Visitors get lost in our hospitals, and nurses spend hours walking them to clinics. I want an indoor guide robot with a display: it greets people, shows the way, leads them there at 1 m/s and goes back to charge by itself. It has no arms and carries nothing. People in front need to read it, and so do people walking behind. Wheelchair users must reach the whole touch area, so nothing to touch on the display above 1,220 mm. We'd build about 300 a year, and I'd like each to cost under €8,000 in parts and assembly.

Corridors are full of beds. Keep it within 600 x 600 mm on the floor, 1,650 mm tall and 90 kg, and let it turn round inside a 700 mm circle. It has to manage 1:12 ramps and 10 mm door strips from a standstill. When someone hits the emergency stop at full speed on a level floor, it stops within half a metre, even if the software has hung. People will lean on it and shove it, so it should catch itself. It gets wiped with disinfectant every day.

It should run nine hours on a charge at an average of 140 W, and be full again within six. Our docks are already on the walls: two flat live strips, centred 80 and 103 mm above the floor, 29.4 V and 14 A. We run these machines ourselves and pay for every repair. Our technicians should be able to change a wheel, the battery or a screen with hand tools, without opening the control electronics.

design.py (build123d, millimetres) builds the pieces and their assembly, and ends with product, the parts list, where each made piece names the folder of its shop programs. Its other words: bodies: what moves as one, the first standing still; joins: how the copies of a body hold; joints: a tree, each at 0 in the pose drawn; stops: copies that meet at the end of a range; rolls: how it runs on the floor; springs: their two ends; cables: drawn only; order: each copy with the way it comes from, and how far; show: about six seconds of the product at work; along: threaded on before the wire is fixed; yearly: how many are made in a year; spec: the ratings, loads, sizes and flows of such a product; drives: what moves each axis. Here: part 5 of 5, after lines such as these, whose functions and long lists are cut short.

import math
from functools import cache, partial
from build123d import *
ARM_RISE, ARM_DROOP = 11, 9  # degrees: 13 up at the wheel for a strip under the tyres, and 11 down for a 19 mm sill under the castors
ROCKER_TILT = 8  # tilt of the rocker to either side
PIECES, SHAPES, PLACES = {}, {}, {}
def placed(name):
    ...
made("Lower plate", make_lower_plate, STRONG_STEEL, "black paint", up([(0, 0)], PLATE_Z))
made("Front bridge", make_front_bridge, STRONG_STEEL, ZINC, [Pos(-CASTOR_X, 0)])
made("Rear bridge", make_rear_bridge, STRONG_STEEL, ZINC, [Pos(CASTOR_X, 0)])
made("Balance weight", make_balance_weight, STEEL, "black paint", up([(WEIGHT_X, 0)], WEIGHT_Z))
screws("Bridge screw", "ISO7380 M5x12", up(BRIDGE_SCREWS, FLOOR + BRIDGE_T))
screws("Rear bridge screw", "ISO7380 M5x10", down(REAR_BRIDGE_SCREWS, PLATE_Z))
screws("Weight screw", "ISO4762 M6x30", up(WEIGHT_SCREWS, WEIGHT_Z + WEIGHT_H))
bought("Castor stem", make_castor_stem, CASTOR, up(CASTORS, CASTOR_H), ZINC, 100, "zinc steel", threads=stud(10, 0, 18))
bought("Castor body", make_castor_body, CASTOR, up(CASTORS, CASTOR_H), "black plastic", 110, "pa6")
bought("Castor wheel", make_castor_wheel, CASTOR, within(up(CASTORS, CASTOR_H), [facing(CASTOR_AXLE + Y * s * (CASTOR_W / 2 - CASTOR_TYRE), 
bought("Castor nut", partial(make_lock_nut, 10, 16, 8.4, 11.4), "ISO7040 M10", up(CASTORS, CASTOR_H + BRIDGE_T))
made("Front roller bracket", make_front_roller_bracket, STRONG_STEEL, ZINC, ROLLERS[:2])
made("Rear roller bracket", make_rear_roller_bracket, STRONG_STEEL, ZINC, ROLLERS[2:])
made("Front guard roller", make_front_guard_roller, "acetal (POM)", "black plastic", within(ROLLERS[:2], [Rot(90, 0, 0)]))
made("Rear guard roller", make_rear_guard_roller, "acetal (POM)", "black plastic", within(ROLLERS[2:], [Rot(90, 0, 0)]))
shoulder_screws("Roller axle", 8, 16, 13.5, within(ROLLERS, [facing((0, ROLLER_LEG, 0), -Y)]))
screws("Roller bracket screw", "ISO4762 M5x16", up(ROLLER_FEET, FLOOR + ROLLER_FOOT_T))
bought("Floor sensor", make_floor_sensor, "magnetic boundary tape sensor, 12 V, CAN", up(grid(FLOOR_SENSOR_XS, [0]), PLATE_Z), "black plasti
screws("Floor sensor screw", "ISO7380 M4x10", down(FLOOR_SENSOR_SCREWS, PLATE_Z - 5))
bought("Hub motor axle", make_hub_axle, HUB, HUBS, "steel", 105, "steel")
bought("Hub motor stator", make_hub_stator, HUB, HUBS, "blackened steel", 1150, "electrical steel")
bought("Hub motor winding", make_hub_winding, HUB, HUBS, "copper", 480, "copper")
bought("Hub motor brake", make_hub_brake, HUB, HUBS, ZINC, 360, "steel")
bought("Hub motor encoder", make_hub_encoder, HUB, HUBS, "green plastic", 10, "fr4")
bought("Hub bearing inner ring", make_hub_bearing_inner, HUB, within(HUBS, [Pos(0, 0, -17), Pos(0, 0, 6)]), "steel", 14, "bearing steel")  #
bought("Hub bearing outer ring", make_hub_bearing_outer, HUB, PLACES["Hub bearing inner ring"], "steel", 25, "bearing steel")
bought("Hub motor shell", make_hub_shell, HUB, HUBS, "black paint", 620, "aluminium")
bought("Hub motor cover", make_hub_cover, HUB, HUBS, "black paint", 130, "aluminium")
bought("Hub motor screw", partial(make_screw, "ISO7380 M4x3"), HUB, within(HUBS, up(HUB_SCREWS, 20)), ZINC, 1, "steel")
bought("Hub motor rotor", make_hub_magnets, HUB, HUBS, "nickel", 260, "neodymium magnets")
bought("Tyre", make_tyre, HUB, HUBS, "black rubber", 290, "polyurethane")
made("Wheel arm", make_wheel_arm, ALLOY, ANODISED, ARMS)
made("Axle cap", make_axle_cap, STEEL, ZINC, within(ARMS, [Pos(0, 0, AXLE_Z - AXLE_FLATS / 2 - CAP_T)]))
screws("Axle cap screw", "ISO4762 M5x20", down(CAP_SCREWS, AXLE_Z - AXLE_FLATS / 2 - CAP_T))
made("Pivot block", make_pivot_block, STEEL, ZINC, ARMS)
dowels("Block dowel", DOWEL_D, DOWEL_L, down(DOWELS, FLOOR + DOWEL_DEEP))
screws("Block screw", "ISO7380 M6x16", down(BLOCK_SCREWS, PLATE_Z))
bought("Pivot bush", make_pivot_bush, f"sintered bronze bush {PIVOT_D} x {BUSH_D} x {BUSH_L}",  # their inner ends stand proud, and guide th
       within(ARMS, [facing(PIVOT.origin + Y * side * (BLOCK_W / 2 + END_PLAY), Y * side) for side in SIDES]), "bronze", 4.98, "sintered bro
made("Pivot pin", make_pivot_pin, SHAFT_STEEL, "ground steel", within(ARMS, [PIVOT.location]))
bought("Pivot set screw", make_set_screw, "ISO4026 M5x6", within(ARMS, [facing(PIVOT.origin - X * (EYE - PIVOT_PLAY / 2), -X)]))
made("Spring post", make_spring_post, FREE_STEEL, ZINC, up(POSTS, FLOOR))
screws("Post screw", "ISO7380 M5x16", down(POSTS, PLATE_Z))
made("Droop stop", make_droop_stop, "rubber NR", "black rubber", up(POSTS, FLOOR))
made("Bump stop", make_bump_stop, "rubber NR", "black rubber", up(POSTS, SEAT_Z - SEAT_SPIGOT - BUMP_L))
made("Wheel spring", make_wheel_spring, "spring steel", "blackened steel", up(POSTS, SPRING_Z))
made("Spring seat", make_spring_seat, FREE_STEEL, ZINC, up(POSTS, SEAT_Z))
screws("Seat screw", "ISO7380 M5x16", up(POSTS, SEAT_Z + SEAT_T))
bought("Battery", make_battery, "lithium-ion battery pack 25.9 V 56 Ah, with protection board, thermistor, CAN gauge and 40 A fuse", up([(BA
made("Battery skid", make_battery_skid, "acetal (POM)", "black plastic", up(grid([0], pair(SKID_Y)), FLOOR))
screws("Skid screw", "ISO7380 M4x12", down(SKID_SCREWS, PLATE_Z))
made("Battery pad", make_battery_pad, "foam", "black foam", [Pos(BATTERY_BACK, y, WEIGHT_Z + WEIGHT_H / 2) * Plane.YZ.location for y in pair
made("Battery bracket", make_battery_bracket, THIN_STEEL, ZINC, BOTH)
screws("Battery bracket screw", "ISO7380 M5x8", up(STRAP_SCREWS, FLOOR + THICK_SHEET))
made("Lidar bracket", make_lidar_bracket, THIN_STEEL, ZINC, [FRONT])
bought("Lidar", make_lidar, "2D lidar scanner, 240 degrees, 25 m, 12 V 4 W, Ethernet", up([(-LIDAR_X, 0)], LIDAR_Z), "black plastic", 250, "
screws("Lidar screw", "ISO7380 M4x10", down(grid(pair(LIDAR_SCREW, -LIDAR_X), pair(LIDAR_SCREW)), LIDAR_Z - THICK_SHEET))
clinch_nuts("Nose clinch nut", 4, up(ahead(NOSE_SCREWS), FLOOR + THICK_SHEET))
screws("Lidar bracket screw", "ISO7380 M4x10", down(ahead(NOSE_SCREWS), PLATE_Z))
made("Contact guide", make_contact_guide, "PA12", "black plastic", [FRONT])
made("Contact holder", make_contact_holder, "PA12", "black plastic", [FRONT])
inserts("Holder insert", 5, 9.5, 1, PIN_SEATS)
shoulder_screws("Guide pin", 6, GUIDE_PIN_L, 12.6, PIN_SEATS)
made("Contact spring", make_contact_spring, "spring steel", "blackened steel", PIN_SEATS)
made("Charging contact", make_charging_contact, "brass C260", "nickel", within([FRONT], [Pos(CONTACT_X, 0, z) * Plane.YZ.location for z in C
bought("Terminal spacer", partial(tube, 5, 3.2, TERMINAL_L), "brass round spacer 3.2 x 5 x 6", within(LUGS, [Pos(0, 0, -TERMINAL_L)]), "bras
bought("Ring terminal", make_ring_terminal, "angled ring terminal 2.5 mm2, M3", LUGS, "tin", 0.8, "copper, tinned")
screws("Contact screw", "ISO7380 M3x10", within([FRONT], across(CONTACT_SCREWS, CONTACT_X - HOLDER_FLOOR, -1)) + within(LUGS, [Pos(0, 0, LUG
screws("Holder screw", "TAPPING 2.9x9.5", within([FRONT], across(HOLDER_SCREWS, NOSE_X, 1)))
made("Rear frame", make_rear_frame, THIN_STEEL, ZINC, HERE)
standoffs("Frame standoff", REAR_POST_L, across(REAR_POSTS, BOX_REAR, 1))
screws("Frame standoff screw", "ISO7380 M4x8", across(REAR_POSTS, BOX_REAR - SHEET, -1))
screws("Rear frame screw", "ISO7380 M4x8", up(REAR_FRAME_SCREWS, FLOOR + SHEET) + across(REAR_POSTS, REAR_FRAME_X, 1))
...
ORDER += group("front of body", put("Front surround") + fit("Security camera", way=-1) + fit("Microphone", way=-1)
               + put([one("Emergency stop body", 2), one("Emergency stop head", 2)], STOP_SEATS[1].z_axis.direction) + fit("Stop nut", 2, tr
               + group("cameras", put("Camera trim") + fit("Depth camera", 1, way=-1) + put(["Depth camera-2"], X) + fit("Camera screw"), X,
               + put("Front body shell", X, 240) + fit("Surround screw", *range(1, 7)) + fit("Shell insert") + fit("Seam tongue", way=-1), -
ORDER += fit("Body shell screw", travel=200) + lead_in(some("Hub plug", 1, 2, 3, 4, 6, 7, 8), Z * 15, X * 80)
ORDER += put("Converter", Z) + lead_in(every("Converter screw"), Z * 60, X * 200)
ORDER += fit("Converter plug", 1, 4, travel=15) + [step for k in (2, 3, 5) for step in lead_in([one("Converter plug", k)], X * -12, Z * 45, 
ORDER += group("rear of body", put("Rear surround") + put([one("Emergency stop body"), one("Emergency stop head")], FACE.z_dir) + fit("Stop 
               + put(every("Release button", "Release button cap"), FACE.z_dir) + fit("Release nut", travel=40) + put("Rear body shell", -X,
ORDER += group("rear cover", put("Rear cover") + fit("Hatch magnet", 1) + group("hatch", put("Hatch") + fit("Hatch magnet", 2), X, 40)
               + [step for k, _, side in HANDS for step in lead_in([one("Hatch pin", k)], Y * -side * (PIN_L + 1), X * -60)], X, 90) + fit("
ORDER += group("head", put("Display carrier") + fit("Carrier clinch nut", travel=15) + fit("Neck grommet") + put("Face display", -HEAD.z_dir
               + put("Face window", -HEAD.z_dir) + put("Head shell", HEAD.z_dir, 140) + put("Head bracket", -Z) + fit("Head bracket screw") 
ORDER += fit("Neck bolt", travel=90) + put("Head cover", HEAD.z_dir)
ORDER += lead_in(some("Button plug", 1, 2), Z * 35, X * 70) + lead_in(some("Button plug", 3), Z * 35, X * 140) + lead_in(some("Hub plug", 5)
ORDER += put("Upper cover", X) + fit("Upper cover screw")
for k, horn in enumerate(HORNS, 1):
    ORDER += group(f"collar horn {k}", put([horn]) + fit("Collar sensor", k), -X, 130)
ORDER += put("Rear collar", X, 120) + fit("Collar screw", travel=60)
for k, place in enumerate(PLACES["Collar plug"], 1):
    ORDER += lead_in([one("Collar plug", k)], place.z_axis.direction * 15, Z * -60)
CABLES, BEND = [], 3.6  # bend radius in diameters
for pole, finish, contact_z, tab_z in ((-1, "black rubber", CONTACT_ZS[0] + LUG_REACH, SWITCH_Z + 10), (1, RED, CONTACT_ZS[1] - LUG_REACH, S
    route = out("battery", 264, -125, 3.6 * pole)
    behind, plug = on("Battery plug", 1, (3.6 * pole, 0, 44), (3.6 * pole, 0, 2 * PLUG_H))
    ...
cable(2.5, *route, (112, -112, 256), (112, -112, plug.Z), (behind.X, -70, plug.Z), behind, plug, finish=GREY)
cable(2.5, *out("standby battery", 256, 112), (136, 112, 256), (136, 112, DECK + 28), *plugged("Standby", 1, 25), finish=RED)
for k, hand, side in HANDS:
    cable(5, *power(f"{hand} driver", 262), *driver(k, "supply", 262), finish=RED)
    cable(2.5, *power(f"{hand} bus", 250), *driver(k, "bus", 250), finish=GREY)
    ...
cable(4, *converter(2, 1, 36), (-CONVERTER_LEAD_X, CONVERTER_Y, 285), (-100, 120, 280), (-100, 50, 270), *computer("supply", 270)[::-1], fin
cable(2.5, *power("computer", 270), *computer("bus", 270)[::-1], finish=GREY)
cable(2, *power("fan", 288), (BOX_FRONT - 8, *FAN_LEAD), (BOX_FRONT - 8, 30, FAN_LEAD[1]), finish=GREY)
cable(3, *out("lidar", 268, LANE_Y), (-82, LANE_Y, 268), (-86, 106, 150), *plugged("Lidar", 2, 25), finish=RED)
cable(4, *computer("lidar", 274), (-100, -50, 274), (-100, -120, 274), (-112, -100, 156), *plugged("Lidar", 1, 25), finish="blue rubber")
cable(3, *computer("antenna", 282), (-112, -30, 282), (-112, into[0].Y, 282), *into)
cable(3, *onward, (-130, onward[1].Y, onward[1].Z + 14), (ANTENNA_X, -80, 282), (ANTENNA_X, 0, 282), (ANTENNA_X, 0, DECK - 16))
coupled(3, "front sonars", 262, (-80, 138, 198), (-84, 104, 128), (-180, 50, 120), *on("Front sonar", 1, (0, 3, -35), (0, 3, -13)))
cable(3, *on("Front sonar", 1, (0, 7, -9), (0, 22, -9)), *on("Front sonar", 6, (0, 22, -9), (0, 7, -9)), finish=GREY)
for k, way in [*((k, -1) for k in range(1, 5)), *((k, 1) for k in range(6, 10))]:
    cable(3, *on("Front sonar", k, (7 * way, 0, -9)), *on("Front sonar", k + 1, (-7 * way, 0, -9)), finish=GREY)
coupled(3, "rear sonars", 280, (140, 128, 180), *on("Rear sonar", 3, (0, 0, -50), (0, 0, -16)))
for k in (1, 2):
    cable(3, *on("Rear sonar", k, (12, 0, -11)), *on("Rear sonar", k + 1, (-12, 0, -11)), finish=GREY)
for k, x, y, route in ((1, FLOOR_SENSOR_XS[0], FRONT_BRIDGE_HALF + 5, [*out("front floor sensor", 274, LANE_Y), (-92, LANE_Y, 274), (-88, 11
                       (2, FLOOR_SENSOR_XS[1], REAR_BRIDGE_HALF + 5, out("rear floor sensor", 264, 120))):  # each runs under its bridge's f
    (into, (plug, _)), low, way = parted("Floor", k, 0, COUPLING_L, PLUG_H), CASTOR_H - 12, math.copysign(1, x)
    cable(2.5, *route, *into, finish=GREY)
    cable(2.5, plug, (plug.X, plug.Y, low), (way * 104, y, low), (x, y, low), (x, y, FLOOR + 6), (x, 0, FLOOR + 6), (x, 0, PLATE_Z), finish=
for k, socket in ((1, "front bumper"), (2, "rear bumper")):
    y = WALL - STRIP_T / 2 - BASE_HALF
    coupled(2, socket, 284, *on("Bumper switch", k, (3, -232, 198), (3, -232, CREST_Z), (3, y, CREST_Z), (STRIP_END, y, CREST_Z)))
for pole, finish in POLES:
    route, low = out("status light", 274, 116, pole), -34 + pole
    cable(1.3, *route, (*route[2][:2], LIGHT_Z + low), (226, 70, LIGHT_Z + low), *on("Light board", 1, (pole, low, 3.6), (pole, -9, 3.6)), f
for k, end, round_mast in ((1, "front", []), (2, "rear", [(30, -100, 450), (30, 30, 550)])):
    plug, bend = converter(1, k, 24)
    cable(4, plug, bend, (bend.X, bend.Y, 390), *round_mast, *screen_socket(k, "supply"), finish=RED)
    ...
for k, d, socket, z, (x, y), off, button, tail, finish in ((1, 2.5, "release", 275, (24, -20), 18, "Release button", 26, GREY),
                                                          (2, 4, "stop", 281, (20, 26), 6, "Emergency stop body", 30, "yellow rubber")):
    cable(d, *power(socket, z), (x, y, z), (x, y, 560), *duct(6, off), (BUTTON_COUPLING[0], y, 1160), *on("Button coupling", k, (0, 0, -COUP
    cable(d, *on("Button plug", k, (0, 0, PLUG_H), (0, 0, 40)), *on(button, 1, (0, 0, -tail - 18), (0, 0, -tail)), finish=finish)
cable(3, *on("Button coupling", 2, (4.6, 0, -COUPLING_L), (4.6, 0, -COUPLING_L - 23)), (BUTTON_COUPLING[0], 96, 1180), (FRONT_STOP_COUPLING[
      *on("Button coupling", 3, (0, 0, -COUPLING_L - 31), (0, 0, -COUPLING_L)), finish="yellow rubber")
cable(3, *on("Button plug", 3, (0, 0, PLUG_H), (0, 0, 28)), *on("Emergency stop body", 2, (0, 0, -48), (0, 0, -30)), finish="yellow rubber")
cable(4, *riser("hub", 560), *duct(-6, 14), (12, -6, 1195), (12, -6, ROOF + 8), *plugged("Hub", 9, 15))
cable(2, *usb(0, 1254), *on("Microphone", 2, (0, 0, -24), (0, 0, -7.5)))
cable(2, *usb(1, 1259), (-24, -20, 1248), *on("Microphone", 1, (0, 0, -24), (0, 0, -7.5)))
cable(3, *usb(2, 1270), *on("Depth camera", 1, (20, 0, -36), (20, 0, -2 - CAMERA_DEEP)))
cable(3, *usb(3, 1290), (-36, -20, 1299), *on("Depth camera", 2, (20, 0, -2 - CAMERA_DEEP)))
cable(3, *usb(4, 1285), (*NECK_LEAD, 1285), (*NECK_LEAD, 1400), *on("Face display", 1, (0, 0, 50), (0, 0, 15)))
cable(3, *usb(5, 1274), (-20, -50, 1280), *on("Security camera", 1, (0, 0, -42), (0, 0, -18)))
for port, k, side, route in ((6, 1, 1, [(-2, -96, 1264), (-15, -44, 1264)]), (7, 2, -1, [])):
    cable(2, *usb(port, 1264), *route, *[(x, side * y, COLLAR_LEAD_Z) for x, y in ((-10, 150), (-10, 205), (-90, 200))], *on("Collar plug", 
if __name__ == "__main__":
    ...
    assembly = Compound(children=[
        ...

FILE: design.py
        *placed("Rear bridge"),  # Rear bridge
        *placed("Balance weight"),  # Balance weight
        *placed("Bridge screw"),  # Bridge screw
        *placed("Rear bridge screw"),  # Rear bridge screw
        *placed("Weight screw"),  # Weight screw
        *placed("Castor stem"),  # Castor stem

        *placed("Castor body"),  # Castor body
        *placed("Castor wheel"),  # Castor wheel
        *placed("Castor nut"),  # Castor nut
        *placed("Front roller bracket"),  # Front roller bracket
        *placed("Rear roller bracket"),  # Rear roller bracket
        *placed("Front guard roller"),  # Front guard roller
        *placed("Rear guard roller"),  # Rear guard roller
        *placed("Roller axle"),  # Roller axle
        *placed("Roller bracket screw"),  # Roller bracket screw
        *placed("Floor sensor"),  # Floor sensor
        *placed("Floor sensor screw"),  # Floor sensor screw
        *placed("Hub motor axle"),  # Hub motor axle
        *placed("Hub motor stator"),  # Hub motor stator
        *placed("Hub motor winding"),  # Hub motor winding
        *placed("Hub motor brake"),  # Hub motor brake
        *placed("Hub motor encoder"),  # Hub motor encoder
        *placed("Hub bearing inner ring"),  # Hub bearing inner ring
        *placed("Hub bearing outer ring"),  # Hub bearing outer ring
        *placed("Hub motor shell"),  # Hub motor shell
        *placed("Hub motor cover"),  # Hub motor cover
        *placed("Hub motor screw"),  # Hub motor screw
        *placed("Hub motor rotor"),  # Hub motor rotor
        *placed("Tyre"),  # Tyre
        *placed("Wheel arm"),  # Wheel arm
        *placed("Axle cap"),  # Axle cap
        *placed("Axle cap screw"),  # Axle cap screw
        *placed("Pivot block"),  # Pivot block
        *placed("Block dowel"),  # Block dowel
        *placed("Block screw"),  # Block screw
        *placed("Pivot bush"),  # Pivot bush
        *placed("Pivot pin"),  # Pivot pin
        *placed("Pivot set screw"),  # Pivot set screw
        *placed("Spring post"),  # Spring post
        *placed("Post screw"),  # Post screw
        *placed("Droop stop"),  # Droop stop
        *placed("Bump stop"),  # Bump stop
        *placed("Wheel spring"),  # Wheel spring
        *placed("Spring seat"),  # Spring seat
        *placed("Seat screw"),  # Seat screw
        *placed("Battery"),  # Battery
        *placed("Battery skid"),  # Battery skid
        *placed("Skid screw"),  # Skid screw
        *placed("Battery pad"),  # Battery pad
        *placed("Battery bracket"),  # Battery bracket
        *placed("Battery bracket screw"),  # Battery bracket screw
        *placed("Lidar bracket"),  # Lidar bracket
        *placed("Lidar"),  # Lidar
        *placed("Lidar screw"),  # Lidar screw
        *placed("Nose clinch nut"),  # Nose clinch nut
        *placed("Lidar bracket screw"),  # Lidar bracket screw
        *placed("Contact guide"),  # Contact guide
        *placed("Contact holder"),  # Contact holder
        *placed("Holder insert"),  # Holder insert
        *placed("Guide pin"),  # Guide pin
        *placed("Contact spring"),  # Contact spring
        *placed("Charging contact"),  # Charging contact
        *placed("Terminal spacer"),  # Terminal spacer
        *placed("Ring terminal"),  # Ring terminal
        *placed("Contact screw"),  # Contact screw
        *placed("Holder screw"),  # Holder screw
        *placed("Rear frame"),  # Rear frame
        *placed("Frame standoff"),  # Frame standoff
        *placed("Frame standoff screw"),  # Frame standoff screw
        *placed("Rear frame screw"),  # Rear frame screw
        *placed("Main switch"),  # Main switch
        *placed("Main switch rocker"),  # Main switch rocker
        *placed("Light board"),  # Light board
        *placed("Light standoff"),  # Light standoff
        *placed("Status light screw"),  # Status light screw
        *placed("Base upright"),  # Base upright
        *placed("Upright screw"),  # Upright screw
        *placed("Tray slot nut"),  # Tray slot nut
        *placed("Tray bracket"),  # Tray bracket
        *placed("Tray bracket screw"),  # Tray bracket screw
        *placed("Control tray"),  # Control tray
        *placed("Tray clinch nut"),  # Tray clinch nut
        *placed("Tray screw"),  # Tray screw
        *placed("Board standoff"),  # Board standoff
        *placed("Computer"),  # Computer
        *placed("Driver board"),  # Driver board
        *placed("Power board"),  # Power board
        *placed("Board screw"),  # Board screw
        *placed("Control lid"),  # Control lid
        *placed("Fan wall"),  # Fan wall
        *placed("Lid clinch nut"),  # Lid clinch nut
        *placed("Lid screw"),  # Lid screw
        *placed("Fan frame"),  # Fan frame
        *placed("Fan rotor"),  # Fan rotor
        *placed("Fan clinch nut"),  # Fan clinch nut
        *placed("Fan screw"),  # Fan screw
        *placed("Upper plate"),  # Upper plate
        *placed("Converter"),  # Converter
        *placed("Converter screw"),  # Converter screw
        *placed("Standby battery"),  # Standby battery
        *placed("Standby battery screw"),  # Standby battery screw
        *placed("Antenna"),  # Antenna
        *placed("Antenna nut"),  # Antenna nut
        *placed("Shell bracket"),  # Shell bracket
        *placed("Top shell bracket"),  # Top shell bracket
        *placed("Cover clinch nut"),  # Cover clinch nut
        *placed("Shell bracket screw"),  # Shell bracket screw
        *placed("Mast"),  # Mast
        *placed("Hanger pin"),  # Hanger pin
        *placed("Mast screw"),  # Mast screw
        *placed("Mast gusset"),  # Mast gusset
        *placed("Gusset slot nut"),  # Gusset slot nut
        *placed("Gusset screw"),  # Gusset screw
        *placed("Gusset foot screw"),  # Gusset foot screw
        *placed("Speaker bracket"),  # Speaker bracket
        *placed("Speaker frame"),  # Speaker frame
        *placed("Speaker magnet"),  # Speaker magnet
        *placed("Speaker cone"),  # Speaker cone
        *placed("Speaker terminals"),  # Speaker terminals
        *placed("Speaker box"),  # Speaker box
        *placed("Speaker screw"),  # Speaker screw
        *placed("Speaker bracket screw"),  # Speaker bracket screw
        *placed("Touch screen"),  # Touch screen
        *placed("Left screen bracket"),  # Left screen bracket
        *placed("Right screen bracket"),  # Right screen bracket
        *placed("Screen screw"),  # Screen screw
        *placed("Screen slot nut"),  # Screen slot nut
        *placed("Screen bracket screw"),  # Screen bracket screw
        *placed("Screen pad"),  # Screen pad
        *placed("Top plate"),  # Top plate
        *placed("USB hub"),  # USB hub
        *placed("USB hub screw"),  # USB hub screw
        *placed("Head frame"),  # Head frame
        *placed("Head frame screw"),  # Head frame screw
        *placed("Cover standoff"),  # Cover standoff
        *placed("Standoff screw"),  # Standoff screw
        *placed("Front base shell"),  # Front base shell
        *placed("Rear base shell"),  # Rear base shell
        *placed("Side insert"),  # Side insert
        *placed("Side screw"),  # Side screw
        *placed("Base shell screw"),  # Base shell screw
        *placed("Locating screw"),  # Locating screw
        *placed("Slit trim"),  # Slit trim
        *placed("Trim screw"),  # Trim screw
        *placed("Slit diffuser"),  # Slit diffuser
        *placed("Slit light screw"),  # Slit light screw
        *placed("Front sonar"),  # Front sonar
        *placed("Rear sonar"),  # Rear sonar
        *placed("Status diffuser"),  # Status diffuser
        *placed("Bumper switch"),  # Bumper switch
        *placed("Bumper"),  # Bumper
        *placed("Rear cover"),  # Rear cover
        *placed("Hatch"),  # Hatch
        *placed("Hatch pin"),  # Hatch pin
        *placed("Hatch magnet"),  # Hatch magnet
        *placed("Rear cover screw"),  # Rear cover screw
        *placed("Front body shell"),  # Front body shell
        *placed("Rear body shell"),  # Rear body shell
        *placed("Shell insert"),  # Shell insert
        *placed("Body shell screw"),  # Body shell screw
        *placed("Seam tongue"),  # Seam tongue
        *placed("Front surround"),  # Front surround
        *placed("Rear surround"),  # Rear surround
        *placed("Surround screw"),  # Surround screw
        *placed("Camera trim"),  # Camera trim
        *placed("Camera trim screw"),  # Camera trim screw
        *placed("Depth camera"),  # Depth camera
        *placed("Camera screw"),  # Camera screw
        *placed("Security camera"),  # Security camera
        *placed("Microphone"),  # Microphone
        *placed("Emergency stop body"),  # Emergency stop body
        *placed("Emergency stop head"),  # Emergency stop head
        *placed("Stop nut"),  # Stop nut
        *placed("Release button"),  # Release button
        *placed("Release button cap"),  # Release button cap
        *placed("Release nut"),  # Release nut
        *placed("Upper cover"),  # Upper cover
        *placed("Upper cover screw"),  # Upper cover screw
        *placed("Head bezel"),  # Head bezel
        *placed("Face window"),  # Face window
        *placed("Head shell"),  # Head shell
        *placed("Head cover"),  # Head cover
        *placed("Display carrier"),  # Display carrier
        *placed("Carrier clinch nut"),  # Carrier clinch nut
        *placed("Face display"),  # Face display
        *placed("Display screw"),  # Display screw
        *placed("Carrier screw"),  # Carrier screw
        *placed("Head bracket"),  # Head bracket
        *placed("Head bracket screw"),  # Head bracket screw
        *placed("Neck sleeve"),  # Neck sleeve
        *placed("Sleeve screw"),  # Sleeve screw
        *placed("Neck bolt"),  # Neck bolt
        *placed("Collar bracket"),  # Collar bracket
        *placed("Collar bracket screw"),  # Collar bracket screw
        *placed("Left collar horn"),  # Left collar horn
        *placed("Right collar horn"),  # Right collar horn
        *placed("Rear collar"),  # Rear collar
        *placed("Collar sensor"),  # Collar sensor
        *placed("Collar screw"),  # Collar screw
        *placed("Fan grommet"),  # Fan grommet
        *placed("Neck grommet"),  # Neck grommet
        *placed("Short edge strip"),  # Short edge strip
        *placed("Long edge strip"),  # Long edge strip
        *placed("Wiring duct"),  # Wiring duct
        *placed("Base coupling"),  # Base coupling
        *placed("Floor coupling"),  # Floor coupling
        *placed("Audio coupling"),  # Audio coupling
        *placed("Phase coupling"),  # Phase coupling
        *placed("Phase plug"),  # Phase plug
        *placed("Signal coupling"),  # Signal coupling
        *placed("Signal plug"),  # Signal plug
        *placed("Charger coupling"),  # Charger coupling
        *placed("Charger plug"),  # Charger plug
        *placed("Button coupling"),  # Button coupling
        *placed("Battery plug"),  # Battery plug
        *placed("Battery data plug"),  # Battery data plug
        *placed("Computer plug"),  # Computer plug
        *placed("Converter plug"),  # Converter plug
        *placed("Screen plug"),  # Screen plug
        *placed("Hub plug"),  # Hub plug
        *placed("Base plug"),  # Base plug
        *placed("Floor plug"),  # Floor plug
        *placed("Audio plug"),  # Audio plug
        *placed("Lidar plug"),  # Lidar plug
        *placed("Standby plug"),  # Standby plug
        *placed("Button plug"),  # Button plug
        *placed("Collar plug"),  # Collar plug
    ])

product = {
    "name": "Hospital guide robot",
    "yearly": 300,
    "pieces": PIECES,
    "bodies": BODIES,
    "joins": JOINS,
    "joints": JOINTS,
    "stops": STOPS,
    "springs": SPRINGS,
    "drives": DRIVES,
    "rolls": {"along": [-1, 0, 0], "wheels": ROLLING},
    # Rails
    #   battery    25.9 V, 40 A fuse in the pack; two 6 mm2 leads with XT60 plugs to the power board. The pack gives current, charge and temperature by CAN
    #   dock       29.4 V 14 A from the nose contacts; two 2.5 mm2 leads, charger coupling, XT30, 20 A fuse and an ideal diode, ahead of the main switch:
    #              a flat or switched-off robot charges, and the contacts are dead off the dock
    #   drive      25.9 V through stop relays K1 and K2 in series (35 A), each watched for welding; K1 closes first and precharges through 47 ohm.
    #              A fused and watched chopper with 8.2 ohm holds it under 32 V; both resistors have a thermal fuse.
    #              A 15 A fuse, XT30 and 2 x 1.5 mm2 to each driver board
    #   switched   25.9 V 7 A through a 10 A fuse and the main switch (JST NV); JST VH and 2 x 1 mm2 to each converter
    #   logic      25.9 V from there through a 2 A fuse and the bus leads: drivers and encoders stay awake in a stop
    #   standby    24 V 0.5 A from the NiMH pack, which the dock trickle-charges; EH 2. It feeds only the release button
    #   12 V       left converter, 10 A: both screens (6 A); right converter, 10 A: computer and its USB (4 A);
    #              module on the power board, 2 A: relay coils, lidar, sonars, floor sensors, lights and fan (1.2 A)
    #   5 V 3 A    from the computer's USB-C port to the hub; 3.3 V 1 A from a module on each board
    # Loads and inputs
    #   hub motors (6 A rated, 15 A peak)   bridge of their driver board; Mini-Fit Sr, phase coupling, 3 x 1.5 mm2 through the hollow axle
    #   brakes (25.9 V 0.25 A), encoders    low-side switch and timer inputs of their driver board; XH 10, signal coupling, ten cores through the axle
    #   stop buttons     three opening contacts each, front and rear in series; XA 6, yellow leads. Two drop K1 and K2 at once, the third breaks the brakes' feed.
    #                    The brakes close within 0.1 s, whatever the controllers do, and stop the robot in 0.4 m from 1 m/s
    #   release button   from the battery, ahead of the main switch, or from the standby pack; 1 A fuse, XA 2 and the bus leads to both brakes.
    #                    Held, it lifts them on a stopped, switched-off or flat robot
    #   bumper switches  analogue inputs of the power board; PH 2, a two-core lead each
    #   sonars, floor sensors, drivers, battery, computer   CAN of the power board; XH 3, 4 and 6, the sonars in a front and a rear chain
    #   lights, fan      low-side switch and 12 V of the power board; XH 2
    #   lidar            12 V from the power board, Ethernet to the computer
    #   screens, speakers, antenna          USB-C with video, amplifier and radio of the computer
    #   cameras, microphones, collar sensors, face display   a USB lead each to the hub
    "cables": CABLES,

    "order": ORDER,
    "show": [{"move": {"hatch": HATCH_SWING}, "seconds": 0.4},
             {"move": {"main switch": 2 * ROCKER_TILT}, "seconds": 0.2},
             {"light": True, "seconds": 0.2},
             {"move": {"hatch": 0}, "seconds": 0.3},
             {"move": {"roll": 600}, "seconds": 1.3},
             {"move": {"roll": 700, "left suspension": ARM_RISE, "right suspension": ARM_RISE}, "seconds": 0.4},
             {"move": {"roll": 900, "left suspension": 0, "right suspension": 0}, "seconds": 0.8},
             {"move": {"roll": 800, **{f"{corner} castor": 180 for corner in CORNERS}}, "seconds": 0.8},
             {"move": {"roll": 0}, "seconds": 1.8}],
    "spec": {"size": [510, 510, 1500], "grams": 80000, "volts": 25.9, "watts": 140, "run_hours": 9},
}
